Electricians and network installers often have to get at cables that already lie in plastic conduit, to repair them, add a branch or renew the pipe, while the cables stay in place and often live. Knives and saws are slow there and can cut the cables. These users need a handheld, mains-powered shear that slits the conduit lengthwise and leaves the cables whole.

It is used on building sites and in trenches, among dust and grit, for runs of a few metres and up to an hour's cutting a day. One hand holds and switches it. It starts at a pipe's end or at a drilled hole. Worn parts may be replaced, but the user must be able to change the cutting tool without opening the motor or gears.

This is a premium trade tool: reliability comes before cost. The maker is a small power-tool firm with its own machine shop, building 2,000 a year. Tooling has to pay at that number, and assembly is by hand at a bench.

| Target | Limit |
|---|---|
| Conduit wall | HDPE to 6 mm, PVC to 3.5 mm |
| Speed in 6 mm HDPE | at least 4 m/min |
| Slit width | at most 6 mm |
| Reach inside the pipe, walls of 3.5 mm and up | at most 12 mm |
| Starting hole | 16 mm |
| Bends in the pipe | radius 200 mm and up |
| Mass | at most 2.3 kg |
| Length, without cord protection | at most 340 mm |
| Across the grip, switch included | at most 75 mm |
| Thumb force to switch on; stays on | at most 20 N |
| Supply and safety | 230 V, double insulated, EN 62841-1 and -2-8 |

# The design

**Cutting beside live cables**

A small circular saw is fast, but its teeth run at the depth of the cables and it fills the pipe with swarf. Scissor blades make one cut, and a stiff pipe then closes on the head that has to follow through it. I choose one narrow blade that rocks up between two fixed jaws. It shears out a strip, which makes room for the blade's own neck, and its blunt belly faces the cables below. The price is two cuts at once.

A cable along the pipe's roof isn't safe yet: under a 3.5 mm wall the tip runs 4.1 to 6.9 mm below the roof, under 6 mm still 1.6 to 4.4 mm, and a thin cable can slip in and be cut. Before release the nose needs a guard that keeps cables out and still passes the starting hole. It can only reach in through the slit, behind the edge, and has to close a gap that changes with wall and stroke. How it gives way to the wall, yet not to a cable, has to be worked out.

The blade is 5 mm thick and the jaws stand 5.4 mm apart, so each side has 0.2 mm of clearance. That is generous, but it keeps the hard edges apart under side load.

**How hard it has to cut**

The edge rises at 25° to the jaws. In a 6 mm wall it shears a triangle of 6²/(2 tan 25°) = 39 mm² on each side. At about 18 N/mm² for HDPE, two sides need 1,400 N. PVC of 3.5 mm has a third of that area and needs less, even at twice the strength.

The cut is centred 23 mm ahead of the pivot and the drive acts 26 mm behind it, so the drive pushes with 1,400 × 23/26 = 1,240 N. If the whole cut sat at the wall's inner face, 30 mm ahead, it would be 1,600 N. The pivot then carries about 3,000 N. Jaws, pivot and drive all sit in one head, so the hand feels only the feed. That includes the sloping edge's push back, 1,400 × tan 25° = 650 N less friction; if a test leaves too much for one hand, the edge must lie flatter, so that friction holds more of it, though the cut then needs more force.

**From a fast motor to a short stroke**

An eccentric with 1 mm of throw moves the tail by 2 mm and the blade's tip by 2 × 43/26 = 3.3 mm. Only 2.8 mm of that is square to the jaws, because the tip lies below the pivot. At the middle of the wall the edge closes 1.8 mm a stroke, which at 25° allows 3.8 mm of feed. At 2,400 strokes a minute, 4 m/min needs 1.7 mm.

The motor turns at 20,700 rpm. A single gear pair with a five-tooth pinion would need a 43-tooth wheel reaching 45 mm from the motor's axis, well outside a 65 mm collar. Two stages, 24/5 and 36/20, give 8.64 and bring the eccentric back to 8 mm above the axis. The fast stage is helical, so that two teeth share the load.

The eccentric turns about the tool's length, while the blade swings in a plane along it. A connecting rod would need a ball joint. Instead, a 19 mm needle roller on the crank pin pushes a crowned tappet in the blade's tail and rolls sideways across it. A spring under the tail holds the two together with 45 to 68 N (11.3 N/mm, compressed 4 to 6 mm). A shim under the tappet's head sets the blade's height.

The roller overhangs its bearings: 12 mm to the first, with 16 mm between the two. The first therefore carries 1.75 times the drive and spring force, up to 2,900 N. That calls for a needle bearing, HK1512, next to the crank, and a 6000 ball bearing behind it.

**Steering along the pipe**

Jaws and a rear roller, 80 mm behind the nose, rest on the pipe. The motor's axis rises 15° from them, which leaves nearly 40 mm for fingers under the grip, 180 mm behind the nose. A 4.8 mm pin trails in the slit and keeps the cut straight. It unscrews for bends and for starts from a hole.

The strip climbs the blade's throat, meets a chip guide and leaves through a window in the head. The throat is one arc from edge to hub, so the neck has no notch.

**Motor, air and insulation**

A bought 500 W armature and field set the grip: the field is 54 mm across and the barrel 64 mm. The cut takes about 1,400 N × 1.8 mm × 40 strokes/s = 100 W, which leaves a margin for friction and blunt edges.

The fan draws air through the rear cap, over brushes and windings, and out at the end shield. The shaft is insulated, the housing is nylon, and 8.5 mm separates the commutator from the rear bearing. But a blade that touches a live core puts its voltage on head, collar and end shield, so these need an insulating cover before release. It has to leave the strip's window and the air outlets at the end shield's rear edge open, yet keep fingers off the metal there, and let the pivot pin out for a blade change. Its shape, thickness and fixing have to be worked out. The model still lacks both this cover and the nose guard.

The switch slider moves 5 mm forward and drops a tooth 0.75 mm deep in front of an edge. Pressing its tail releases it. Its spring gives 3.6 N off and 7.6 N on.

**Materials and processes at 2,000 a year**

- Blade and jaws are O1 tool steel, hardened right through and ground, with their holes made before hardening.
- The head is milled from 7075 plate, because its shape changes on every side and the number doesn't call for a casting tool. The slot must be open to a saw, and pockets need round corners.
- Gears, pinion shaft, eccentric shaft and tappet are case-hardened 16MnCr5, ground where bearings, needles or the roller run. They need shoulders and grinding stock.
- The collar is turned and milled aluminium. The end shield has thin walls and many pockets, so I plan a die-casting tool; it asks for draft and 3 mm walls, with the fits bored afterwards. The pinion shaft is held between these two pieces, so each has its bearing seat and dowel holes machined in one setting.
- Housing, cap, fan, air ring, switch link and cord clamp are moulded in glass-filled nylon, the slider in plain nylon. They need draft and walls near 2.5 mm.
- Rubber parts are compression moulded. Thin steel plates are laser cut, and bent where needed.

Bearings, needle roller, shims, keys, clips, screws, motor parts, switch, capacitor and cord are bought.

**Building and servicing it**

1. Switch, link and slider go into the empty housing, where a finger can still back the link; then field and air ring.
2. The armature, with fan and bearings, joins the end shield. The pinion shaft is turned into its helical mesh, and the shield is screwed to the housing.
3. Brushes, capacitor, cord and clamp follow, then the cap.
4. The head receives bushes, eccentric and collar, then the output gear, and is screwed to the motor.
5. The blade goes in from below and its pin from the side, then spring, plate and roller; chip guide, jaws, cover plate and guide pin come last.

For a blade change, the cover plate, roller bracket, spring plate, spring, one clip and the pivot pin come off. Motor and gears stay shut.

**Check against the brief**

- Cables left whole: not met for thin cables along the pipe's roof.
- Wall: to be tested. At the top of its stroke the tip is still 7.6 mm under the jaws, so it stays below a 6 mm wall. I estimate up to 540 MPa in the blade's neck, against about 1,000 MPa for lasting life.
- Speed: to be tested. The geometry allows about 9 m/min.
- Slit: met, 5.4 mm between the jaws.
- Reach inside: met with the jaws flat on the pipe. The belly hangs 13 mm below them at its lowest, 9.5 mm inside a 3.5 mm wall. To be tested for a tilted start from a hole, where the nose may dip deeper.
- Starting hole: to be tested. The nose is 11 mm across its corners and passes, but the tool must start tilted, with the guide pin out.
- Bends: not met along the inside of a long bend. At radius 200 mm the pipe rises 53 mm by the grip, which leaves under 40. The grip must rise more steeply, or the buyer be asked whether the outside will do. Elsewhere to be tested, with the guide pin out.
- Mass: met as drawn, about 2.0 kg; the missing cover and guard must stay within 0.3 kg.
- Length: met, 302 mm from blade tip to cap.
- Grip: met, about 69 mm over the slider.
- Thumb force: to be tested. The return spring takes 7.6 N; the switch's own spring and the latch ramp add to it. Whether the latch stays on under vibration is to be tested too.
- Supply and safety: 230 V met; protection when the blade touches a live core not met; insulation and standards to be tested.
- Blade change without opening motor or gears: met.
- Dust, grit and an hour's cutting a day: not shown. Pivot and cam roller need seals and the air inlets a dust screen; then life and motor heat are to be tested.
- Cost: not costed, nor whether the tools pay at 2,000 a year; that needs quotes.

Some weak spots stay open. The tappet's contact with the roller is at an estimated 2,000 MPa in 6 mm HDPE, more than case-hardened steel bears for ever, so the tappet is a wear part and needs a flatter crown, which takes a wider head and a longer roller, as the contact already wanders 3 mm to each side. The first needle bearing might last only some 200 hours if the peak load never let up, 200 days at an hour each, so it must be longer or the overhang shorter. The cam roller's life has still to be worked out. The head is open below, so pivot and roller need oil before use. Replacing a broken slider means taking the field out.

design.py (build123d, millimetres) builds the pieces and their assembly, and ends with product, the parts list, where each made piece names the folder of its shop programs. Its other words: bodies: what moves as one, the first standing still; joins: how the copies of a body hold; joints: a tree, each at 0 in the pose drawn; after: joints that move first; holds_by: the pair that keeps a setting, or hand, or load; stops: copies that meet at the end of a range; couples: gears, screws, belts and cables; followers: pushed along until they touch; springs: their two ends; cables: drawn only; order: each copy with the way it comes from, and how far; show: about six seconds of the product at work; stands: false if it is held, hung or bolted down; prop: only held or worked on; limbs: a latch, tab or flap that bends as part of its piece; yearly: how many are made in a year; spec: the ratings, loads, sizes and flows of such a product; tolerances: datums, sizes and fits that matter, by piece. Part 1 of 2:

FILE: design.py
"""Corded shear that slits plastic cable conduit: 230 V, 500 W, 2,400 strokes a minute."""
from math import acos, atan, cos, degrees, hypot, pi, radians, sin, sqrt, tan

from build123d import *


# Tool frame: x runs back along the motor's axis from the head's rear face, z is up. Pieces that lie
# along that axis are built on their own z, with x across and y up. Pairs are (from, to) or (x, y).
TILT = 15  # of the motor's axis to the jaws
PITCH = {3: 0.5, 4: 0.7, 5: 0.8, 6: 1}
CLEAR = {3: 3.4, 4: 4.5, 5: 5.5}
SUNK_HEAD = {3: (5.6, 1.65), 4: (7.5, 2.2)}  # DIN 963: diameter, height
SINK = {3: (6, 0.25), 4: (8, 0.3)}  # DIN 74 fine: diameter, and depth of its rim; nothing stands out of the sole
SHEET_SINK = 5.6  # in the two thin plates, which run clear of the pipe
TAPPING_PILOT = 3.1  # for 3.9 mm tapping screws
WALL, DRAFT = 2.5, 1

# Gears: (normal module, teeth, profile shift, pressure angle, helix angle)
# The fast stage is helical, with two teeth in mesh; its thrust goes to the ball bearings
ARMATURE_PINION, FIRST_GEAR = (0.9, 5, 0.6, 25, -25), (0.9, 24, -0.6, 25, 25)
PINION, OUTPUT_GEAR = (0.8, 20, 0, 20, 0), (0.8, 36, 0, 20, 0)
BACKLASH, ARMATURE_TIP_D = 0.06, 7.4
LAY_Z = -FIRST_GEAR[0] * (ARMATURE_PINION[1] + FIRST_GEAR[1]) / 2 / cos(radians(FIRST_GEAR[4]))
ECC_Z = LAY_Z + PINION[0] * (PINION[1] + OUTPUT_GEAR[1]) / 2
THROW, PRESS = 1, 0.02
NEEDLE_PRESS, LAY_NEEDLE_PRESS = 0.028, 0.034  # drawn cups take their size from their seats: N7 in steel, R7 in aluminium
MAIN_PRESS, BUSH_PRESS = 0.01, 0.04  # k6 under bearing 6000; the bushes stay tight in a warm head
KEY_W, KEY_DEPTH, KEY_RISE = 2, 1.2, 1  # DIN 6885 key 2 x 2
CLIP_T, CLIP_GROOVE, CRANK_CLIP_T = 0.7, 0.75, 1  # DIN 6799

# Shafts
CRANK_PIN, ECC_JOURNAL, MAIN_BEARING, ECC_END = (-23.5, -11), (-11, 8), (8, 16), 29.2
CRANK_D, ECC_JOURNAL_D, MAIN_BORE, ECC_D = 10, 15, 10, 7  # the needles run on the hardened crank pin and journal
CAM_D, CAM_L, CRANK_GROOVE_D = 19, 9.8, 8  # support roller RSTO6
CRANK_CLIP = CRANK_PIN[1] - CAM_L - 0.2
CRANK_GROOVE = (CRANK_CLIP - CRANK_CLIP_T - 0.05, CRANK_CLIP)
ECC_KEY = (21.5, 10)  # middle, length
OUTPUT_HUB, OUTPUT_TEETH, HUB_D = MAIN_BEARING[1], (19, 27), 13
LAY_FRONT, PINION_TEETH, FIRST_TEETH, LAY_REAR = 8, (18.8, 28.8), (30.5, 38.5), (39.5, 44.5)
LAY_D, LAY_SEAT_D, LAY_COLLAR_D, LAY_SHOULDER_D = 5, 8, 11, 7  # bearing 625 and HK0810
LAY_KEY = (34.5, 6)
SLEEVE, SLEEVE_D, NEEDLE_D, NEEDLE_L = (-10, MAIN_BEARING[0]), 26, 21, 12  # HK1512 takes the cutting load, next to the crank
SLEEVE_BORE, SLEEVE_GROOVE, SLEEVE_RECESS = 16, (25, 3.5), (21, 0.5)  # diameter, width or depth
MAIN_SEAT_END, MAIN_SHOULDER_D = MAIN_BEARING[1] + 0.1, 22  # bearing 6000, behind the sleeve

# Head
NOSE, NOSE_TOP, RIDGE_X, HEAD_TOP, HEAD_BOTTOM = (-80, -20), -7.5, -30, 31.5, -33.5
CHEEK, BOSS, BOSS_FRONT, BOSS_Z, BOSS_R, BLEND = 14, 18.5, -29, (-12.5, 20), 3, 4
SLOT = 6
WEB = [(0, -10), (-40, -3), (-40, 15), (-17, HEAD_TOP)]  # joins the cheeks
WINDOW, WINDOW_W, WINDOW_FLOOR = (-69, -48.5), 14, -3
WINDOW_R = 2.5  # round corners
HUB_ROOM, HUB_ROOM_W, HUB_ROOM_R, HUB_ROOM_TOP = (-53.5, -6), 10, 4.5, -7
CHAMBER_D, CHAMBER_END = 22, CRANK_PIN[0] - 1  # for the cam roller
TAPPET_X, TAPPET_ROOM_D, SPRING_ROOM_D = (CRANK_CLIP + CRANK_PIN[1]) / 2, 13, 14
TAPPET_ROOM_TOP = ECC_Z - 4
PIVOT, PIVOT_D, BUSH_D, PIN_HALF = (-42, -18.3), 6, 10, 17.9
PIN_D, PIN_CLIP, PIN_GROOVE_D = PIVOT_D - 0.02, CHEEK + 1.85, 5  # the clip lies behind a washer
NOSE_SCREW, NOSE_SINK, SET_SCREW_X = (-74.5, -13.6), (7.5, 4.5), -3
HEAD_SCREWS, HEAD_THREAD = [(0, 27.3), (-13.5, -7), (13.5, -7)], 10
SOLE_THREAD, DOWEL_D, DOWEL_DEPTH, REAM_LEAD = 8, 3, 3.2, 0.5  # the front dowels stand under the nose screw

# Under the head; u runs back from the nose along the sole, v is up from it
JAW_L, JAW_T, JAW_GAP, JAW_RELIEF = 27.5, 3, 5.4, 5
JAW_BEVEL, JAW_LEAD = (1, 35), (1.2, 30)  # rise and angle, at the side and in front
JAW_SCREWS, JAW_DOWELS, JAW_DOWEL_D = [(10, 8.8), (18.5, 8.8)], [(4, 6.2), (24, 6.2)], 3.05
COVER, COVER_NOTCH, GUIDE_U, COVER_BOSS = (27.7, 52), 41, 47, (8.5, 9.6, 5)  # the plate comes off for a blade change
GUIDE_D, GUIDE_L, GUIDE_THREAD = 4.8, 8, 7.5  # M5; the pin is unscrewed for curves
GUIDE_COLLAR, GUIDE_RELIEF = (7, 1.2), (3.9, 1.6)  # diameter, height; the sunk collar takes the bending
SCREW_Y, PLATE_SCREWS, PLATE, PLATE_T, PLATE_HOLE = 9.5, (-25, -11), (-29, 0), 2, 9
BRACKET_FRONT, BRACKET_T, BRACKET_R, EAR_W, RELIEF = -15, 1.5, 1, 6, 1.5
AXLE, AXLE_D, AXLE_HOLE, ROLLER_D, ROLLER_BORE, ROLLER_L = (-2.5, -40.5), 3, 2.97, 6.5, 3.1, 24.2
GUIDE_FRONT, GUIDE_REAR, GUIDE_FOOT, GUIDE_SINK, WING_CHAMFER, TONGUE = -79, -61.5, (-69, -17.6), 0.4, 1.6, SLOT - 0.04

# Blade, drawn at half stroke
BLADE_T, HUB_T, HUB_R, STEP_R, STEP_FILLET, SHIM = 5, 8.97, 8, 8.3, 0.5, (12, 6, 0.5)  # the shims are picked to leave 0.03 of play
TIP_V, RAKE, EDGE_END, FLANK_RELIEF, FLANK_L = -12, 25, 20, 4, 34.4  # closed, the tip stays under a wall of 6
THROAT_END = 168  # degrees round the hub; the throat is one ground arc from the edge to there, so the neck has no notch
CUT_FORCE, CUT_U = 1400, 13  # N in 6 mm of HDPE, and where the edge crosses that wall
BELLY = [(0.5, -13.8), (18.5, -13.3), (33, -3)]
TAIL, TAIL_Z, TAIL_HOLE = (TAPPET_X - 7, TAPPET_X + 6.5), (-17, -9), 6.2
TAPPET_TOP = ECC_Z - CAM_D / 2
TAPPET_HEAD = (10, TAPPET_TOP - TAIL_Z[1] - SHIM[2])  # clamped on a shim that sets the blade's height, so no thread is bent
TAPPET_L, TAPPET_THREAD, TAPPET_CROWN = 24, 11, 80  # the flat crown rolls 6 across the roller at each stroke
NUT_D, NUT_H, NUT_FLATS = 9.5, 7, (8, 3.5)  # across, high
DRIVER_SLOT = (1, 1.2)  # width, depth
BLADE_SPRING = dict(wire=1.6, outer=13, active_coils=4, free_length=21.5, fitted_length=TAIL_Z[0] - HEAD_BOTTOM)

# Collar
COLLAR_D, COLLAR_L, FACETS = 65, 30, (45, 36)
GEAR_ROOM_D, PINION_ROOM_D, GEAR_FLOOR, LOBE_W, LOBE_FLOOR = 32, 20, 18, 7.6, 20.5
LAY_NEEDLE_D, LAY_NEEDLE_END = 12, LAY_FRONT - 1  # HK0810
COLLAR_SCREWS, COLLAR_SINK = [(-25.5, 0), (25.5, 0)], (10, 16)
CASE_DOWELS, CASE_DOWEL_D, CASE_DOWEL_DEPTH = [(-26.5, -7.5), (26.5, -7.5)], 4, 6.5
SEAT_POSITION = 0.015  # zone for the pinion's seat and the dowel holes, here and in the end shield

# End shield
SHIELD_END, FLAT, CORNER, CORNER_R, SHIELD_WALL, SHIELD_EDGE = 58, 33, 28, 5, 3, 1
NOTCH, NOTCH_DROP = (20, 5), 5  # air outlets; those at the sides lie under the axis
CORNER_SCREWS, CORNER_SINK = [(x, y) for x in (-22.5, 22.5) for y in (-22.5, 22.5)], (8, 52.5)
FRONT_BEARING, FRONT_BEARING_D, LAY_BEARING_D, WELL_D = (48, 55), 22, 16, 26.5  # 608 and 625
COVER_SCREWS, COVER_SINK, BEARING_COVER_T, BEARING_COVER_D = [(-16.5, 7.5), (16.5, 7.5)], (9, 50), 3, (17, 28)
SHIELD_THREAD, SHAFT_ROOM_D, SHAFT_ROOM_END = 11.5, 14, 46.5
SPIGOT, SPIGOT_SEAT = (6.9, 1.5), (7.8, 7, 1.8)  # in radial slots they centre the shield, however the nylon shrinks or swells
SHIELD_WEBS = [(6, (9, -28)), (3.5, (16.6, -20.3))]  # tie the gear well to the wall

# Motor
STACK, FIELD_D, FIELD_FLATS, ARMATURE_D, OVERHANG = (83, 118), 54, 45, 31, 10
FAN, FAN_D, FAN_T, FAN_BORE, FAN_HUB_D, FAN_BLADES = (59, 67.5), 49, 1.5, 10, 14, 15
FAN_FLATS, FAN_NOSE = 9, (12.4, FRONT_BEARING[1] + 0.2)  # two flats drive the fan, and its nose reaches to the bearing
RING_Z, RING_T, RING_D, RING_EYE, RING_GAP, SKIRT_W = 68.5, 1.8, 66, 34, 0.3, 40
RING_LEG_R, PIP, PIP_MOULDED = 26.4, (1.6, 1.2), (0.8, 2)  # tip diameter and height, as crushed and as moulded
BRUSH_Z, BRUSH, COMMUTATOR, COMMUTATOR_D = 143, (5, 7, 11), (134.5, 147.5), 22
HOLDER_D, HOLDER_FLATS, SOCKET_TOP = 10, 8.4, 24
CREEPAGE, BARRIER = 8.5, (20, 10.5, 2)  # reinforced insulation between commutator and rear bearing, and the washer in it
REAR_BEARING, REAR_BEARING_D, BOOT_D, BOOT_T = (COMMUTATOR[1] + CREEPAGE, COMMUTATOR[1] + CREEPAGE + 6), 19, 22, 1.5  # 607
FIELD_TERMINAL = (14, 16)
FIELD_PLAY, CRUSH_D, CRUSH_LEAD = 0.15, 1, 3  # the housing's ribs clear the field; a crush bead on each centres it

# Motor housing, cap and cord
SHOULDER, BARREL_R, FLARE, SEAM, SEAM_R, BARREL_WALL = (69, 81), 32, (113, 118), 122, 33, 3
BULKHEAD, BOSS_END, FRAME_END, RIB_AT = 131, REAR_BEARING[1] + 4, 212, 11
AIR_HOLES, AIR_HOLE_D = [(x, y) for x in (-15, 15) for y in (-15, 15)], 8
BRIDGE_WINDOW, BRIDGE_WINDOW_W = (134.5, 152), 14  # nearly half of the air goes over the commutator
SWITCH, CAPACITOR = (14, 18, 16), (6, 12, 13)
SWITCH_Z, CAPACITOR_Z = (BOSS_END + 0.4 + sizes[2] / 2 for sizes in (SWITCH, CAPACITOR))
CRADLES = (8, 0.15), (4, 0.2)  # depth and play for these two
CLAMP, CLAMP_Z, CLAMP_SCREW, CORD_D, TROUGH_Z, POST_Y, POST_D = (4, 23, 8), 194, 7.5, 7, 187, 14, 8
CORD_RIB, CORD_RIB_PITCH = (1.5, 0.8), 5  # two in the trough and one in the clamp kink the cord
CAP_WAIST, CAP_END, CAP_R, CAP_EDGE = (29.3, 170), 218, 22, 3.5
VENT, VENT_W, VENT_Y, RIB_Y = (184, 206), 2.4, 3.2, 7.5
GUARD_D, GUARD_FLANGE_D, GUARD_END = (12, 11), 15.5, 275

# Slider, drawn on; heights are from the motor's axis
SLIDER, SLIDER_W, SLIDER_STEP, SLIDER_H, TRAVEL = (76, 114), 16, 89, (32.4, 35.2, 36.6), 5
THUMB_GRIP, THUMB_GRIP_W, THUMB_GRIP_H, SLIDER_EDGE = (100, 109), 9, 0.6, 0.7  # a raised triangle
RIM_H, RIM_W, RECESS_H, INNER_FLAT = 34, 2.2, 30.5, 27.9
LEGS, LEG_Y, BARB, FULCRUM, TOOTH, CATCH, ROCK = (90, 97), (1.7, 2.8), 0.5, 100, (79, 81), 0.9, 4
LINK_H, LINK_W, LINK_FRONT, LINK_JOG, LINK_TAIL_H, LINK_HOOK = (24.8, 27.2), 10, 87.5, 146, (16, 18.2), BOSS_END + 19
SPRING_H, PLUNGER_H, SPRING_PIN_D = 20.8, 12, 3
SLIDER_SPRING = dict(wire=0.5, outer=4.8, active_coils=10, free_length=22, fitted_length=LINK_JOG - BULKHEAD - WALL)

PIPE_D, PIPE_WALL, PIPE = 80, 4, (-60, 330)
CURL = [(-5, 0, -5), (-2, 0, -4.8), (8, 0, -2.3), (17, 0, 0.3), (22.5, 0, 7), (20.5, 0, 17), (17, 0, 29), (19.5, 0, 47), (16, 2, 61), (4, 4, 69),
        (-16, 6, 66), (-30, 8, 52), (-26, 10, 33), (-11, 12, 26), (8, 14, 42), (-2, 16, 68), (-23, 18, 72), (-39, 20, 54), (-30, 22, 35), (-9, 24, 37)]

SOLE = Pos(NOSE[0], 0, NOSE[1]) * Rot(0, TILT, 0)
TOOL = Pos(0, 0, PIPE_D + JAW_T) * SOLE.inverse()
AXIAL = TOOL * Plane.YZ.location
SIDE = TOOL * Plane.XZ.location
UP = (Align.CENTER, Align.CENTER, Align.MIN)
DOWN = (Align.CENTER, Align.CENTER, Align.MAX)
HEEL = (NOSE[0] + (NOSE[1] - HEAD_BOTTOM) / tan(radians(TILT)), HEAD_BOTTOM)
HEAD_OUTLINE = [(0, HEAD_BOTTOM), (0, HEAD_TOP), (RIDGE_X, HEAD_TOP), (NOSE[0], NOSE_TOP), NOSE, HEEL]


def middle(pair):
    return sum(pair) / 2


def span(pair):
    return pair[1] - pair[0]


def both_sides(points):
    return [(x, side * y) for x, y in points for side in (-1, 1)]


def rod(d, z0, z1, at=(0, 0), draft=0):
    """A round from z0, where it has the diameter d, to z1; it narrows by the draft on the way."""
    plane = Plane((*at, z0), x_dir=(1, 0, 0), z_dir=(0, 0, z1 - z0))
    if draft:
        return Solid.make_cone(d / 2, d / 2 - abs(z1 - z0) * tan(radians(draft)), abs(z1 - z0), plane)
    return Solid.make_cylinder(d / 2, abs(z1 - z0), plane)


def turned(points):
    """The solid that an outline of (diameter, z) sweeps about z."""
    return Solid.revolve(Face(Wire.make_polygon([(d / 2, 0, z) for d, z in points])), 360, Axis.Z)


def tapped(size, depth):
    """Blind thread at the current locations, drilled three pitches deeper."""
    Cylinder(size / 2, depth, align=DOWN, mode=Mode.SUBTRACT)
    Cylinder((size - PITCH[size]) / 2, depth + 3 * PITCH[size], align=DOWN, mode=Mode.SUBTRACT)


def reamed(d, depth):
    """Blind dowel hole at the current locations, with a flat floor under the reamer's lead."""
    Cylinder(d / 2, depth, align=DOWN, mode=Mode.SUBTRACT)
    Cylinder(d / 2 - 0.1, depth + REAM_LEAD, align=DOWN, mode=Mode.SUBTRACT)


def countersunk(size, d, rim=0):
    with Locations((0, 0, -rim)):
        CounterSinkHole(CLEAR[size] / 2, d / 2, counter_sink_angle=90)


def two_flats(d, across):
    with BuildSketch() as section:
        Circle(d / 2)
        Rectangle(across, 2 * d, mode=Mode.INTERSECT)
    return section.sketch


def pitch_diameter(gear):
    return gear[0] * gear[1] / cos(radians(gear[4]))


def tip_diameter(gear):
    return pitch_diameter(gear) + 2 * gear[0] * (1 + gear[2])


def helix_lead(gear):
    return pi * pitch_diameter(gear) / tan(radians(gear[4]))


def teeth(gear, tip_d=None):
    """Involute outline with a tooth on +x."""
    module, count, shift, pressure, helix = gear
    pitch, alpha = pitch_diameter(gear) / 2, atan(tan(radians(pressure)) / cos(radians(helix)))
    base, tip, root = pitch * cos(alpha), (tip_d or tip_diameter(gear)) / 2, pitch + module * (shift - 1.25)
    half = (pi / 2 + 2 * shift * tan(radians(pressure))) / count - BACKLASH / (2 * pitch) + tan(alpha) - alpha
    start = max(base, root + 0.25 * module)
    radii = [start + (tip - start) * (k / 5) ** 1.5 for k in range(6)]
    flank = [(r, half - tan(acos(base / r)) + acos(base / r)) for r in radii]
    foot = (root, flank[0][1] + 0.12 * module / root)
    edges = []
    for k in range(count):
        def point(r, angle):
            return Vector(r, 0).rotate(Axis.Z, degrees(angle) + k * 360 / count)
        for side in (-1, 1):
            edges.append(Edge.make_spline([point(r, side * a) for r, a in flank]))
            edges.append(Edge.make_line(point(foot[0], side * foot[1]), point(start, side * flank[0][1])))
        edges.append(Edge.make_three_point_arc(*(point(tip, side * flank[-1][1]) for side in (-1, 0, 1))))
        edges.append(Edge.make_three_point_arc(*(point(root, a) for a in (foot[1], pi / count, 2 * pi / count - foot[1]))))
    return Face(Wire(edges))


def helical(gear, width, tip_d=None):
    return Solid.extrude_linear_with_rotation(teeth(gear, tip_d), (0, 0, 0), (0, 0, width), 360 * width / helix_lead(gear))


def key_shape(d, key):
    """A parallel key as it lies on +x in a shaft of diameter d."""
    with BuildPart() as part:
        with BuildSketch(Plane.YZ.offset(d / 2 - KEY_DEPTH)):
            with Locations((0, key[0])):
                SlotOverall(key[1], KEY_W, rotation=90)
        extrude(amount=KEY_W)
    return part.part


# ---------------------------------------------------------------- head

def head_section():
    """The head seen from behind."""
    with BuildSketch() as section:
        with BuildLine():
            Polyline((-BOSS, BOSS_Z[1]), (-BOSS, HEAD_BOTTOM), (BOSS, HEAD_BOTTOM), (BOSS, BOSS_Z[1]))
            ThreePointArc((BOSS, BOSS_Z[1]), (0, HEAD_TOP), (-BOSS, BOSS_Z[1]))
        make_face()
    return section.sketch


def make_head():
    with BuildPart() as relief:
        with BuildSketch(Plane.XZ.offset(CHEEK)) as cheek:
            Rectangle(200, 100)
            with Locations((BOSS_FRONT, BOSS_Z[0])):
                Rectangle(200, 100, align=Align.MIN, mode=Mode.SUBTRACT)
            fillet(cheek.vertices().sort_by_distance((BOSS_FRONT, BOSS_Z[0]))[0], BOSS_R)
        extrude(amount=10)
        fillet(relief.edges().group_by(Axis.Y)[-1], BLEND)
    with BuildPart() as head:
        with BuildSketch(Plane.XZ):
            Polygon(*HEAD_OUTLINE, align=None)
        extrude(amount=BOSS, both=True)
        extrude(Plane.YZ * head_section(), amount=NOSE[0], mode=Mode.INTERSECT)
        add([relief.part, relief.part.mirror(Plane.XZ)], mode=Mode.SUBTRACT)
        with BuildSketch(Plane.XZ):
            Polygon(*WEB, (WEB[-1][0], 40), (-90, 40), (-90, -40), (0, -40), align=None)
        extrude(amount=SLOT / 2, both=True, mode=Mode.SUBTRACT)
        with BuildSketch(Plane.XY.offset(WINDOW_FLOOR)):
            with Locations((middle(WINDOW), 0)):
                RectangleRounded(span(WINDOW), WINDOW_W, WINDOW_R)
        extrude(amount=HEAD_TOP, mode=Mode.SUBTRACT)
        with BuildSketch(Plane.XY.offset(HUB_ROOM_TOP)):
            with Locations((middle(HUB_ROOM), 0)):
                RectangleRounded(span(HUB_ROOM), HUB_ROOM_W, HUB_ROOM_R)
            with Locations((TAPPET_X, 0)):
                Circle(SPRING_ROOM_D / 2)
        extrude(amount=HEAD_BOTTOM, mode=Mode.SUBTRACT)
        add(rod(TAPPET_ROOM_D, HEAD_BOTTOM, TAPPET_ROOM_TOP, (TAPPET_X, 0)), mode=Mode.SUBTRACT)
        with Locations(Plane.YZ):
            with Locations((0, ECC_Z)):
                Cylinder(SLEEVE_D / 2, -SLEEVE[0], align=DOWN, mode=Mode.SUBTRACT)
                Cylinder(CHAMBER_D / 2, -CHAMBER_END, align=DOWN, mode=Mode.SUBTRACT)
            with Locations(*HEAD_SCREWS):
                tapped(4, HEAD_THREAD)
        with Locations(Plane.XZ.offset(CHEEK)):
            with Locations(PIVOT):
                Hole(BUSH_D / 2)
            with Locations(NOSE_SCREW):
                CounterBoreHole(CLEAR[4] / 2, NOSE_SINK[0] / 2, NOSE_SINK[1], depth=CHEEK)
                Hole(4 / 2)
        with Locations(Plane.XZ.offset(BOSS)):
            with Locations((SET_SCREW_X, ECC_Z)):
                Hole(3 / 2, 10)
        with Locations(Pos(0, 0, HEAD_BOTTOM) * Rot(180, 0, 0)):
            with Locations(*both_sides((x, SCREW_Y) for x in PLATE_SCREWS)):
                tapped(3, SOLE_THREAD)
        with Locations(SOLE * Rot(180, 0, 0)):
            with Locations(*both_sides(JAW_SCREWS)):
                tapped(4, SOLE_THREAD)
            with Locations(*both_sides([(GUIDE_U, SCREW_Y)])):
                tapped(3, SOLE_THREAD)
            with Locations(*both_sides(JAW_DOWELS)):
                reamed(DOWEL_D - PRESS, DOWEL_DEPTH)
    return head.part


def on_blade(u, v):
    """A point over the sole, in the blade's own coordinates about its pivot."""
    point = (SOLE * Pos(u, 0, v)).position
    return (point.X - PIVOT[0], point.Z - PIVOT[1])


def on_edge(u, over=0):
    return on_blade(u, TIP_V + u * tan(radians(RAKE)) + over)

def blade_outline(stock=0):
    """Stock is left on the rake face, in the throat and on the tappet's seat."""
    def on_hub(angle, r=HUB_R):
        return (r * cos(radians(angle)), r * sin(radians(angle)))
    (x0, x1), (y0, y1) = [x - PIVOT[0] for x in TAIL], [z - PIVOT[1] for z in TAIL_Z]
    with BuildSketch() as outline:
        with BuildLine():
            nose = Polyline(on_blade(*BELLY[0]), on_edge(0, stock), on_edge(EDGE_END, stock))
            throat = TangentArc(nose @ 1, on_hub(THROAT_END, HUB_R + stock), tangent=nose % 1)
            RadiusArc(throat @ 1, on_hub(100), HUB_R)
            Polyline(on_hub(100), (x0, y1 + stock), (x1, y1 + stock), (x1, y0), (x0, y0), on_hub(-62))
            RadiusArc(on_hub(-62), on_hub(-80), HUB_R)
            Line(on_hub(-80), on_blade(*BELLY[2]))
            ThreePointArc(*(on_blade(*p) for p in BELLY[::-1]))
        make_face()
    return outline.sketch

def make_blade():
    edge = Vector(on_edge(EDGE_END)) - Vector(on_edge(0))
    flank = Plane((*on_edge(0), BLADE_T / 2), x_dir=edge, z_dir=(0, 0, 1)).location * Rot(FLANK_RELIEF, 0, 0)
    relief = flank * Solid.make_box(FLANK_L + 10, 20, 3, Plane((-10, -20, 0)))  # the flanks fall away under both cutting edges
    with BuildPart() as step:  # the nose is thinner; the round corner keeps it from cracking in the quench
        with BuildSketch(Plane.XY.offset(BLADE_T / 2)):
            Polygon((0, 0), (-10, 6), (-60, 6), (-60, -30), (8, -30), align=None)
            Circle(STEP_R, mode=Mode.SUBTRACT)
        extrude(amount=3)
        fillet(step.edges().filter_by(GeomType.CIRCLE).sort_by(Axis.Z)[0], STEP_FILLET)
    with BuildPart() as blade:
        extrude(blade_outline(), amount=HUB_T / 2, both=True)
        for cut in step.part, relief:
            add([cut, cut.mirror(Plane.XY)], mode=Mode.SUBTRACT)
        Hole(PIVOT_D / 2)
        with Locations(Pos(TAPPET_X - PIVOT[0], 0, 0) * Rot(90, 0, 0)):
            Hole(TAIL_HOLE / 2)
    return blade.part


def make_jaw(side=1):
    """The cutting edge lies on the underside, z = 0; side 1 is the far jaw."""
    edge, (rise, angle) = JAW_GAP / 2, JAW_BEVEL
    section = [(edge, 0), (CHEEK - rise / tan(radians(angle)), 0), (CHEEK, rise), (CHEEK, JAW_T), (edge + JAW_T * tan(radians(JAW_RELIEF)), JAW_T)]
    with BuildPart() as jaw:
        with BuildSketch(Plane.YZ):
            Polygon(*[(side * y, z) for y, z in section][::side], align=None)
        extrude(amount=JAW_L)
        with Locations(Pos(0, 0, JAW_LEAD[0]) * Rot(0, JAW_LEAD[1], 0)):  # leads the pipe's wall under the jaw
            Box(10, 3 * CHEEK, 5, align=DOWN, mode=Mode.SUBTRACT)
        with Locations(*[Pos(u, side * y) * Rot(180, 0, 0) for u, y in JAW_SCREWS]):
            countersunk(4, *SINK[4])
        with Locations(*[(u, side * y) for u, y in JAW_DOWELS]):
            Hole(JAW_DOWEL_D / 2)
    return jaw.part


def make_left_jaw():
    return make_jaw(-1)


def make_right_jaw():
    return make_jaw(1)


def make_cover_plate():
    with BuildPart() as plate:
        with BuildSketch():
            with Locations((middle(COVER), 0)):
                Rectangle(span(COVER), 2 * CHEEK)
            with Locations((COVER[0], 0)):
                SlotOverall(2 * (COVER_NOTCH - COVER[0]), SLOT, mode=Mode.SUBTRACT)
        extrude(amount=JAW_T)
        with BuildSketch(Plane.XY.offset(JAW_T)):  # lengthens the guide pin's thread
            with Locations((GUIDE_U, 0)):
                RectangleRounded(*COVER_BOSS[:2], 2)
        extrude(amount=COVER_BOSS[2])
        with Locations((GUIDE_U, 0)):
            Hole(5 / 2)
            Cylinder(GUIDE_COLLAR[0] / 2 + 0.1, GUIDE_COLLAR[1], align=UP, mode=Mode.SUBTRACT)
        with Locations(*[Pos(*p) * Rot(180, 0, 0) for p in both_sides([(GUIDE_U, SCREW_Y)])]):
            countersunk(3, *SINK[3])
    return plate.part


def make_guide_pin():
    with BuildPart() as pin:
        add([rod(5, 0, GUIDE_THREAD), rod(GUIDE_COLLAR[0], 0, GUIDE_COLLAR[1]), rod(GUIDE_D, 0, -GUIDE_L)])
        ends = pin.edges().filter_by(GeomType.CIRCLE).sort_by(Axis.Z)
        chamfer([ends[0], ends[-1]], 0.5)
        with Locations((0, 0, GUIDE_COLLAR[1])):
            add(bush(6, *GUIDE_RELIEF, 0), mode=Mode.SUBTRACT)
        with Locations((0, 0, -GUIDE_L)):
            Box(10, *DRIVER_SLOT, align=UP, mode=Mode.SUBTRACT)
    return pin.part


def chip_guide_outline():
    def under_slope(x):
        return (x, NOSE_TOP + (x - NOSE[0]) * (HEAD_TOP - NOSE_TOP) / (RIDGE_X - NOSE[0]) - GUIDE_SINK)
    return [(GUIDE_FRONT, GUIDE_FOOT[1]), GUIDE_FOOT, (GUIDE_REAR, WINDOW_FLOOR), under_slope(GUIDE_REAR), under_slope(GUIDE_FRONT)]


WING_FRONT, WING_HALF = WINDOW[0] + 0.1, WINDOW_W / 2 - 0.1


def make_chip_guide():
    with BuildPart() as guide:
        with BuildSketch(Plane.XZ.offset(-WINDOW_FLOOR)) as wings:
            with Locations((WING_FRONT, 0)):
                Rectangle(20, 2 * WING_HALF, align=(Align.MIN, Align.CENTER))
            chamfer(wings.vertices().group_by(Axis.X)[0], WING_CHAMFER)
        extrude(amount=-20)
        Box(200, 100, TONGUE)
        with BuildSketch():
            Polygon(*chip_guide_outline(), align=None)
        extrude(amount=10, both=True, mode=Mode.INTERSECT)
        with Locations(NOSE_SCREW):
            Hole(CLEAR[4] / 2)
    return guide.part


def spring_plate_outline():
    with BuildSketch() as outline:
        with Locations((middle(PLATE), 0)):
            RectangleRounded(span(PLATE), 2 * CHEEK, 1)
        with Locations((TAPPET_X, 0)):  # chips fall out here
            Circle(PLATE_HOLE / 2, mode=Mode.SUBTRACT)
        with Locations(*both_sides((x, SCREW_Y) for x in PLATE_SCREWS)):
            Circle(CLEAR[3] / 2, mode=Mode.SUBTRACT)
    return outline.sketch


def make_spring_plate():
    with BuildPart() as plate:
        extrude(spring_plate_outline(), amount=PLATE_T)
        with Locations(*[(x, y, PLATE_T) for x, y in both_sides([(PLATE_SCREWS[0], SCREW_Y)])]):
            countersunk(3, SHEET_SINK)
    return plate.part


AXLE_H = HEAD_BOTTOM - PLATE_T - AXLE[1]
BEND_Y = CHEEK - BRACKET_T - BRACKET_R


def bracket_outline(reach):
    """The bracket's base, with its ears running out flat to y = reach."""
    with BuildSketch() as outline:
        front = (BRACKET_FRONT, AXLE[0] - EAR_W / 2 - RELIEF)
        with Locations((middle(front), 0)):
            RectangleRounded(span(front), 2 * CHEEK, 1)
        with Locations((AXLE[0] - EAR_W / 2, 0)):
            Rectangle(EAR_W, 2 * (BEND_Y - 1))
        with Locations((AXLE[0], 0)):
            SlotOverall(2 * reach, EAR_W, rotation=90)
        with Locations(*both_sides([(PLATE_SCREWS[1], SCREW_Y)])):
            Circle(CLEAR[3] / 2, mode=Mode.SUBTRACT)
    return outline.sketch


def make_roller_bracket():
    with BuildPart() as ears:
        with BuildSketch(Plane.YZ.offset(AXLE[0])):
            RectangleRounded(2 * CHEEK, 40, BRACKET_R + BRACKET_T, align=(Align.CENTER, Align.MIN))
            with Locations((0, BRACKET_T)):
                RectangleRounded(2 * (CHEEK - BRACKET_T), 40, BRACKET_R, align=(Align.CENTER, Align.MIN), mode=Mode.SUBTRACT)
        extrude(amount=EAR_W / 2, both=True)
        with BuildSketch(Plane.XZ):
            with Locations((AXLE[0], 0)):
                SlotCenterToCenter(2 * AXLE_H, EAR_W, rotation=90)
            with Locations((AXLE[0], AXLE_H)):
                Circle(AXLE_HOLE / 2, mode=Mode.SUBTRACT)
        extrude(amount=CHEEK, both=True, mode=Mode.INTERSECT)
    with BuildPart() as bracket:
        extrude(bracket_outline(BEND_Y), amount=BRACKET_T)
        add(ears.part)
        with Locations(*[(x, y, BRACKET_T) for x, y in both_sides([(PLATE_SCREWS[1], SCREW_Y)])]):
            countersunk(3, SHEET_SINK)
    return bracket.part


def bush(d, bore, length, edge=0.3):
    with BuildPart() as part:
        Cylinder(d / 2, length, align=UP)
        if edge:
            chamfer(part.edges().filter_by(GeomType.CIRCLE), edge)
        Hole(bore / 2)
    return part.part


def make_roller():
    return bush(ROLLER_D, ROLLER_BORE, ROLLER_L)


BUSH_L = CHEEK - HUB_ROOM_W / 2


def make_pivot_bush():
    return bush(BUSH_D + BUSH_PRESS, PIVOT_D, BUSH_L)


def make_pivot_pin():
    with BuildPart() as pin:
        Cylinder(PIN_D / 2, 2 * PIN_HALF)
        chamfer(pin.edges().filter_by(GeomType.CIRCLE), 0.4)
        with Locations((0, 0, PIN_CLIP), (0, 0, -PIN_CLIP - CLIP_GROOVE)):
            add(bush(10, PIN_GROOVE_D, CLIP_GROOVE, 0), mode=Mode.SUBTRACT)
    return pin.part


def make_tappet():
    (d, h), end = TAPPET_HEAD, -TAPPET_L
    with BuildPart() as tappet:
        add(turned([(0, 0), (d, 0), (d, -h), (6, -h), (6, end + 0.6), (4.8, end), (0, end)]))
        with Locations((0, 0, -TAPPET_CROWN)):
            Sphere(TAPPET_CROWN, mode=Mode.INTERSECT)
        with Locations((0, 0, end)):
            Box(10, *DRIVER_SLOT, align=UP, mode=Mode.SUBTRACT)
    return tappet.part


def make_round_nut():
    with BuildPart() as nut:
        add(bush(NUT_D, 6, NUT_H))
        with GridLocations(NUT_FLATS[0] + 2, 0, 2, 1):
            Box(2, NUT_D, NUT_FLATS[1], align=UP, mode=Mode.SUBTRACT)
    return nut.part


def spring(sizes):
    return bush(sizes["outer"], sizes["outer"] - 2 * sizes["wire"], sizes["fitted_length"], 0)


def make_blade_spring():
    return spring(BLADE_SPRING)


# ---------------------------------------------------------------- drive

def make_eccentric_shaft():
    with BuildPart() as shaft:
        add(rod(CRANK_D, *CRANK_PIN, (THROW, 0)))
        add(rod(ECC_JOURNAL_D, *ECC_JOURNAL))
        add(rod(MAIN_BORE + MAIN_PRESS, *MAIN_BEARING))
        add(rod(ECC_D, MAIN_BEARING[1], ECC_END))
        ends = shaft.edges().filter_by(GeomType.CIRCLE).sort_by(Axis.Z)
        chamfer([ends[0], ends[-1]], 0.4)
        with Locations((0, 0, OUTPUT_TEETH[1])):
            add(bush(10, PIN_GROOVE_D, CLIP_GROOVE, 0), mode=Mode.SUBTRACT)
        with Locations((THROW, 0, CRANK_GROOVE[0])):
            add(bush(12, CRANK_GROOVE_D, span(CRANK_GROOVE), 0), mode=Mode.SUBTRACT)
        add(key_shape(ECC_D, ECC_KEY), mode=Mode.SUBTRACT)
    return shaft.part


def make_bearing_sleeve():
    with BuildPart() as sleeve:
        with Locations((0, 0, SLEEVE[0])):
            add(bush(SLEEVE_D - PRESS, SLEEVE_BORE, span(SLEEVE)))
            Cylinder((NEEDLE_D - NEEDLE_PRESS) / 2, NEEDLE_L, align=UP, mode=Mode.SUBTRACT)
        with Locations((0, 0, SLEEVE[1])):
            Cylinder(SLEEVE_RECESS[0] / 2, SLEEVE_RECESS[1], align=DOWN, mode=Mode.SUBTRACT)
        with Locations((0, 0, SET_SCREW_X - SLEEVE_GROOVE[1] / 2)):
            add(bush(30, *SLEEVE_GROOVE, 0), mode=Mode.SUBTRACT)
    return sleeve.part


def gear_bore(d):
    Hole(d / 2)
    Box(d / 2 + KEY_RISE, KEY_W, 200, align=(Align.MIN, Align.CENTER, Align.CENTER), mode=Mode.SUBTRACT)


def make_output_gear():
    with BuildPart() as gear:
        with BuildSketch(Plane.XY.offset(OUTPUT_TEETH[0])):
            add(teeth(OUTPUT_GEAR))
        extrude(amount=span(OUTPUT_TEETH))
        add(rod(HUB_D, OUTPUT_HUB, OUTPUT_TEETH[0]))
        with Locations((0, 0, OUTPUT_TEETH[0])):
            gear_bore(ECC_D)
    return gear.part


def make_first_gear():
    with BuildPart() as gear:
        add(helical(FIRST_GEAR, span(FIRST_TEETH)))
        gear_bore(LAY_SEAT_D)
    return gear.part


def make_pinion_shaft():
    with BuildPart() as shaft:
        add([rod(LAY_SEAT_D, LAY_FRONT, PINION_TEETH[1]), rod(LAY_D, PINION_TEETH[1], LAY_REAR[1])])
        ends = shaft.edges().filter_by(GeomType.CIRCLE).sort_by(Axis.Z)
        chamfer([ends[0], ends[-1]], 0.3)
        with BuildSketch(Plane.XY.offset(PINION_TEETH[0])):
            add(teeth(PINION))
        extrude(amount=span(PINION_TEETH))
        add(rod(LAY_COLLAR_D, PINION_TEETH[1], FIRST_TEETH[0]))
        add(rod(LAY_SEAT_D + PRESS, *FIRST_TEETH))
        add(rod(LAY_SHOULDER_D, FIRST_TEETH[1], LAY_REAR[0]))
        add(key_shape(LAY_SEAT_D, LAY_KEY), mode=Mode.SUBTRACT)
    return shaft.part


def collar_lobes():
    """Room for the heads of the three screws."""
    (_, top), (_, low), (wide, _) = HEAD_SCREWS
    with BuildSketch() as lobes:
        with Locations((0, low)):
            SlotCenterToCenter(2 * wide, LOBE_W)
        with Locations((0, top - 4)):
            SlotCenterToCenter(8, LOBE_W, rotation=90)
    return lobes.sketch


def make_collar():
    with BuildPart() as collar:
        Cylinder(COLLAR_D / 2, COLLAR_L, align=UP)
        for half, angle, top in zip((BOSS, CHEEK), FACETS, (COLLAR_D, BOSS_Z[0])):
            with BuildSketch(Plane.XZ.offset(-top)):
                Polygon((half, 0), (half + 20, 0), (half + 20, 20 * tan(radians(angle))), align=None)
                mirror(about=Plane.YZ)
            extrude(amount=2 * COLLAR_D, dir=(0, -1, 0), mode=Mode.SUBTRACT)
        add([rod(GEAR_ROOM_D, GEAR_FLOOR, COLLAR_L, (0, ECC_Z)), rod(MAIN_SHOULDER_D, 0, COLLAR_L, (0, ECC_Z))], mode=Mode.SUBTRACT)
        add(rod(SLEEVE_D, 0, MAIN_SEAT_END, (0, ECC_Z)), mode=Mode.SUBTRACT)
        add([rod(PINION_ROOM_D, GEAR_FLOOR, COLLAR_L, (0, LAY_Z)), rod(LAY_NEEDLE_D - LAY_NEEDLE_PRESS, LAY_NEEDLE_END, COLLAR_L, (0, LAY_Z))], mode=Mode.SUBTRACT)
        with BuildSketch(Plane.XY.offset(LOBE_FLOOR)):
            add(collar_lobes())
        extrude(amount=COLLAR_L, mode=Mode.SUBTRACT)
        with Locations(*HEAD_SCREWS):
            Hole(CLEAR[4] / 2)
        with Locations(*[Pos(*p) * Rot(180, 0, 0) for p in COLLAR_SCREWS]):
            CounterBoreHole(CLEAR[5] / 2, COLLAR_SINK[0] / 2, COLLAR_SINK[1])
        with Locations(*[(*p, COLLAR_L) for p in CASE_DOWELS]):
            reamed(CASE_DOWEL_D - PRESS, CASE_DOWEL_DEPTH)
    return collar.part


# ---------------------------------------------------------------- motor

def square_outline(inset):
    corner = CORNER - inset
    with BuildSketch() as outline:
        with BuildLine():
            for turn in range(0, 360, 90):
                ThreePointArc(*(Vector(p).rotate(Axis.Z, turn) for p in [(corner, -corner), (FLAT - inset, 0), (corner, corner)]))
        make_face()
        fillet(outline.vertices(), CORNER_R - inset)
    return outline.sketch


def square_barrel(inset, end, draft=DRAFT):
    """The rounded square of the end shield and the housing's flange, from their joint to z = end."""
    with BuildPart() as barrel:
        extrude(square_outline(inset), amount=abs(end - SHIELD_END), taper=draft)
    return Pos(0, 0, SHIELD_END) * Rot(180 * (end < SHIELD_END), 0, 0) * barrel.part


def corner_bosses(grow=0):
    """The housing's bosses for the corner screws."""
    with BuildSketch() as bosses:
        with PolarLocations(hypot(*CORNER_SCREWS[0]) - POST_D / 2 - grow, 4, start_angle=45):
            Rectangle(2 * POST_D, POST_D + 2 * grow, align=(Align.MIN, Align.CENTER))
        chamfer(bosses.vertices(), 2.2 + grow / 2)
    return bosses.sketch


def spigot_seats():
    with BuildSketch() as seats:
        with PolarLocations(hypot(*CORNER_SCREWS[0]), 4, start_angle=45):
            SlotOverall(*SPIGOT_SEAT[:2])
    return seats.sketch


def shield_rear_core(stock=0):
    """The hollow behind the end shield's deck; stock is left in the bearing seat."""
    deck, lay, w = COLLAR_L + SHIELD_WALL, (0, LAY_Z), 2 * SHIELD_WALL
    bosses = [(FRONT_BEARING_D + w, FRONT_BEARING[1], (0, 0)), (WELL_D + w, LAY_REAR[0] + SHIELD_WALL, lay), (LAY_BEARING_D + w, LAY_REAR[1] + 4, lay)]
    bosses += [(12, SHIELD_END, p) for p in CORNER_SCREWS] + [(COVER_SINK[0] + 5, FRONT_BEARING[1], p) for p in COVER_SCREWS]
    bosses += [(11, 46.5, p) for p in COLLAR_SCREWS] + [(9, 40, p) for p in CASE_DOWELS]
    bosses += [(d, LAY_REAR[0] + SHIELD_WALL - 0.5, p) for d, at in SHIELD_WEBS for p in (at, (-at[0], at[1]))]
    with BuildPart() as core:
        add(square_barrel(SHIELD_WALL, deck, 2))
        add([rod(d, top, deck, at, -2) for d, top, at in bosses], mode=Mode.SUBTRACT)
        add(rod(FRONT_BEARING_D - 2 * stock, FRONT_BEARING[1], FRONT_BEARING[0] + stock, draft=3 * bool(stock)))
        add(rod(SHAFT_ROOM_D, FRONT_BEARING[0] + 1, SHAFT_ROOM_END, draft=3))
        with BuildSketch(Plane.XY.offset(SHIELD_END)):  # air outlets at both sides and below
            with Locations((-FLAT, -NOTCH_DROP), (FLAT, -NOTCH_DROP), Pos(0, -FLAT) * Rot(0, 0, 90)):
                Rectangle(12, NOTCH[0])
        extrude(amount=-NOTCH[1], taper=5)
    return core.part


def shield_body(stock=0):
    """The end shield with its front pockets; stock is left on the face and in the bearing seat."""
    front, lay = COLLAR_L - stock, (0, LAY_Z)
    with BuildPart() as shield:
        add(square_barrel(0, COLLAR_L))
        fillet(shield.edges().group_by(Axis.Z)[0], SHIELD_EDGE)
        if stock:
            add(square_barrel(SHIELD_EDGE + 0.2, front))
        add(rod(WELL_D, LAY_REAR[0], front, lay, -3), mode=Mode.SUBTRACT)
        add(rod(LAY_BEARING_D - 2 * stock, LAY_REAR[0], LAY_REAR[1] - stock, lay, 3 * bool(stock)), mode=Mode.SUBTRACT)
        add(rod(11, LAY_REAR[1] - 1, LAY_REAR[1] + 1, lay, 3), mode=Mode.SUBTRACT)
        add(rod(SHAFT_ROOM_D, SHAFT_ROOM_END, front, (0, 2.6), -2), mode=Mode.SUBTRACT)
        for (d, floor), places in (CORNER_SINK, CORNER_SCREWS), (COVER_SINK, COVER_SCREWS):
            add([rod(d, floor, front, at, -1.5) for at in places], mode=Mode.SUBTRACT)
    return shield.part

def make_end_shield():
    with BuildPart() as shield:
        add(shield_body())
        add(shield_rear_core(), mode=Mode.SUBTRACT)
        with Locations(*[(*p, SHIELD_END) for p in CORNER_SCREWS]):
            Hole(CLEAR[4] / 2)
        extrude(Pos(0, 0, SHIELD_END) * spigot_seats(), amount=-SPIGOT_SEAT[2], mode=Mode.SUBTRACT)
        with Locations(*[(*p, COLLAR_L) for p in COVER_SCREWS]):
            Hole(CLEAR[3] / 2)
        with Locations(*[Pos(*p, COLLAR_L) * Rot(180, 0, 0) for p in COLLAR_SCREWS]):
            tapped(5, SHIELD_THREAD)
        with Locations(*[Pos(*p, COLLAR_L) * Rot(180, 0, 0) for p in CASE_DOWELS]):
            reamed(CASE_DOWEL_D + PRESS, CASE_DOWEL_DEPTH)
    return shield.part

def bearing_cover_outline():
    with BuildSketch() as outline:
        Circle(BEARING_COVER_D[1] / 2)
        with Locations((0, COVER_SCREWS[0][1])):
            SlotCenterToCenter(2 * COVER_SCREWS[1][0], 10)
        Circle(BEARING_COVER_D[0] / 2, mode=Mode.SUBTRACT)
    return outline.sketch


def make_bearing_cover():
    with BuildPart() as cover:
        extrude(bearing_cover_outline(), amount=BEARING_COVER_T)
        with Locations(*COVER_SCREWS):
            Hole(3 / 2)
    return cover.part


def make_fan():
    with BuildPart() as fan:
        Cylinder(FAN_D / 2, FAN_T, align=UP)
        add(rod(FAN_HUB_D, 0, span(FAN), draft=DRAFT))
        with BuildSketch(Plane.XY.offset(FAN_T)):
            with PolarLocations(FAN_D / 2 - 5.5, FAN_BLADES):
                Rectangle(10, 1.3)
        extrude(amount=span(FAN) - FAN_T, taper=DRAFT)
        extrude(two_flats(FAN_BORE, FAN_FLATS), amount=span(FAN), mode=Mode.SUBTRACT)
        add(rod(FAN_NOSE[0], 0, FAN_NOSE[1] - FAN[0], draft=DRAFT))
        add(rod(FAN_BORE + 0.2, 0, FAN_NOSE[1] - FAN[0], draft=-DRAFT), mode=Mode.SUBTRACT)
    return fan.part


RING_INSET = BARREL_WALL + (RING_Z + RING_T - SHIELD_END) * tan(radians(DRAFT)) + RING_GAP
RING_GATE = FLAT - RING_INSET - 0.5  # a flat on the rim keeps the gate's stub off the housing


def make_air_ring(pip=PIP):
    skirt, feet = STACK[0] - RING_Z, SHIELD_END + PIP[1] - RING_Z
    with BuildPart() as ring:
        with BuildSketch():  # follows the housing's wall, so that the fan draws through the eye only
            add(square_outline(RING_INSET))
            Circle(RING_D / 2, mode=Mode.INTERSECT)
            Circle(RING_EYE / 2, mode=Mode.SUBTRACT)
            add(corner_bosses(RING_GAP + 0.1), mode=Mode.SUBTRACT)
            split(bisect_by=Plane.YZ.offset(RING_GATE), keep=Keep.BOTTOM)
        extrude(amount=RING_T)
        add(turned([(FIELD_D - 4.2, RING_T), (FIELD_D, RING_T), (FIELD_D - 0.5, skirt), (FIELD_D - 3.7, skirt)]))
        with BuildSketch(Plane.XY.offset(RING_T)):  # the skirt is open beside the field's flats, for the cooling air
            with GridLocations(SKIRT_W + 10, 0, 2, 1):
                Rectangle(10, RING_D)
        extrude(amount=skirt, taper=-DRAFT, mode=Mode.SUBTRACT)
        with BuildSketch():
            with PolarLocations(RING_LEG_R, 4, start_angle=45):
                Rectangle(2, 6)
        extrude(amount=feet, taper=DRAFT)
        with Locations((0, 0, feet)), PolarLocations(RING_LEG_R, 4, start_angle=45):  # the end shield crushes these, and so clamps the field
            add(turned([(0, 0), (PIP[0], 0), (pip[0], -pip[1]), (0, -pip[1])]))
    return ring.part


def make_bearing_boot():
    length = span(REAR_BEARING)
    with BuildPart() as boot:
        Cylinder(BOOT_D / 2, length + BOOT_T, align=UP)
        Cylinder(REAR_BEARING_D / 2 - 0.3, length, align=UP, mode=Mode.SUBTRACT)  # stretched over the bearing
        Hole(14 / 2)
    return boot.part


def flange(inset, end):
    """The housing's square front, which a cone leads down to the barrel."""
    with BuildPart() as part:
        add(square_barrel(inset, end))
        wide, barrel = 2 * (CORNER * sqrt(2) - inset), 2 * (BARREL_R - inset)
        add(turned([(0, SHIELD_END), (wide, SHIELD_END), (wide, end - span(SHOULDER) - 2), (barrel, end), (0, end)]), mode=Mode.INTERSECT)
    return part.part


def housing_front_core():
    """All that is hollow in the motor housing, seen from its front."""
    bore, step, out, mouth = 2 * (BARREL_R - BARREL_WALL), SHOULDER[1] - 1, BULKHEAD + WALL + 0.5, STACK[0] + 2
    on_flat, on_round = ((size + CRUSH_D) / 2 - PRESS for size in (FIELD_FLATS, FIELD_D))
    land = sqrt(on_round**2 - RIB_AT**2)
    with BuildPart() as ribs:
        with BuildSketch(Plane.XY.offset(BULKHEAD)):
            for turn in (0, 90):
                with Locations(Rot(0, 0, turn)), GridLocations(2 * RIB_AT, 0, 2, 1):
                    Rectangle(2, 70)
        extrude(amount=mouth - BULKHEAD, taper=0.55)
        with BuildSketch(Plane.XY.offset(STACK[1])):
            Rectangle(FIELD_FLATS + 2 * FIELD_PLAY, 2 * land)
        extrude(amount=-span(STACK), mode=Mode.SUBTRACT)  # no draft where the ribs centre the field
        add(rod(FIELD_D - 5, STACK[0], BULKHEAD, draft=0.55), mode=Mode.SUBTRACT)
        for x, y in (on_flat, RIB_AT), (RIB_AT, land):
            with GridLocations(2 * x, 2 * y, 2, 2):
                add(turned([(0, mouth), (CRUSH_D / 2, mouth), (CRUSH_D, mouth + CRUSH_LEAD), (CRUSH_D, STACK[1]), (0, STACK[1])]))
    with BuildPart() as core:
        add(flange(BARREL_WALL, step))
        add(turned([(0, step), (bore, step), (bore - 0.7, FLARE[1] - 2), (bore - 2.6, SEAM), (bore - 2.8, BULKHEAD), (0, BULKHEAD)]))
        add(ribs.part, mode=Mode.SUBTRACT)
        with BuildSketch(Plane.XY.offset(SHIELD_END)):
            add(corner_bosses())
        extrude(amount=BULKHEAD - SHIELD_END, taper=-0.55, mode=Mode.SUBTRACT)
        with BuildSketch(Plane.XY.offset(out)):  # the link's slot
            with Locations((-middle(LINK_H) - 0.1, 0)):
                Rectangle(span(LINK_H) + 0.6, LINK_W + 0.4)
        extrude(amount=FLARE[0] - out, taper=-0.55)
        with Locations(Pos(-INNER_FLAT, 0, SLIDER[0] - 3) * Rot(0, 0.5, 0)):
            Box(5, 24, SWITCH_Z - SLIDER[0], align=(Align.MAX, Align.CENTER, Align.MIN), mode=Mode.SUBTRACT)
        seat = REAR_BEARING[1] + BOOT_T
        add(turned([(0, BULKHEAD), (BOOT_D + 3, BULKHEAD), (BOOT_D + 2.5, REAR_BEARING[0] - 2), (BOOT_D + 0.1, REAR_BEARING[0]), (BOOT_D - 0.05, seat), (0, seat)]))
        add([rod(AIR_HOLE_D, BULKHEAD, out, at, 2) for at in AIR_HOLES] + [rod(SPRING_PIN_D + 0.5, BULKHEAD, out, (-SPRING_H, 0))])
        add([rod(TAPPING_PILOT + 0.1, SHIELD_END, SHIELD_END + 15.5, at, 0.5) for at in CORNER_SCREWS])
        add([rod(CLEAR[4] - 0.3, SHIELD_END - SPIGOT[1], SHIELD_END, at, 2) for at in CORNER_SCREWS])
    return core.part


def thumb_outline(grow, front, rear):
    """The slider's outline, round in front, in the side view."""
    half = SLIDER_W / 2 + grow
    with BuildSketch() as outline:
        with BuildLine():
            Polyline((front + half, -half), (rear, -half), (rear, half), (front + half, half))
            ThreePointArc((front + half, half), (front, 0), (front + half, -half))
        make_face()
        fillet(outline.vertices().group_by(Axis.X)[-1], 1.5)
    return outline.sketch


def cord_room():
    """The cord's trough and the clamp's pilot holes."""
    side = Plane.YZ.location
    (width, height), places = CORD_RIB, (CLAMP_Z - CORD_RIB_PITCH / 2, CLAMP_Z + CORD_RIB_PITCH / 2)
    ribs = [Pos(CORD_D / 2 - height, -CORD_D / 2, z - width / 2) * Solid.make_box(2 * height, CORD_D, width) for z in places]
    return [rod(CORD_D, TROUGH_Z, FRAME_END) - ribs, *(side * rod(TAPPING_PILOT + 0.1, -WALL, 8.7, (y, CLAMP_Z), 0.5) for y in (-CLAMP_SCREW, CLAMP_SCREW))]


def post_holes():
    return [rod(TAPPING_PILOT + 0.1, FRAME_END, FRAME_END - 11.3, (0, y), 0.5) for y in (-POST_Y, POST_Y)]


def spigots():
    return [rod(SPIGOT[0], SHIELD_END, SHIELD_END - SPIGOT[1], at, DRAFT) for at in CORNER_SCREWS]


BRUSH_PLACES = [Pos(0, 0, BRUSH_Z) * Rot(turn, 0, 0) for turn in (-90, 90)]


def brush_socket():
    """A sliding fit: the flats square the brush to the bars, and a rib of the cap keeps the holder in."""
    with BuildPart() as socket:
        with BuildSketch(Plane.XY.offset(SOCKET_TOP)):
            add(two_flats(HOLDER_D + 0.4, HOLDER_FLATS + 0.4))
        extrude(amount=-SOCKET_TOP, taper=0.55)
    return socket.part
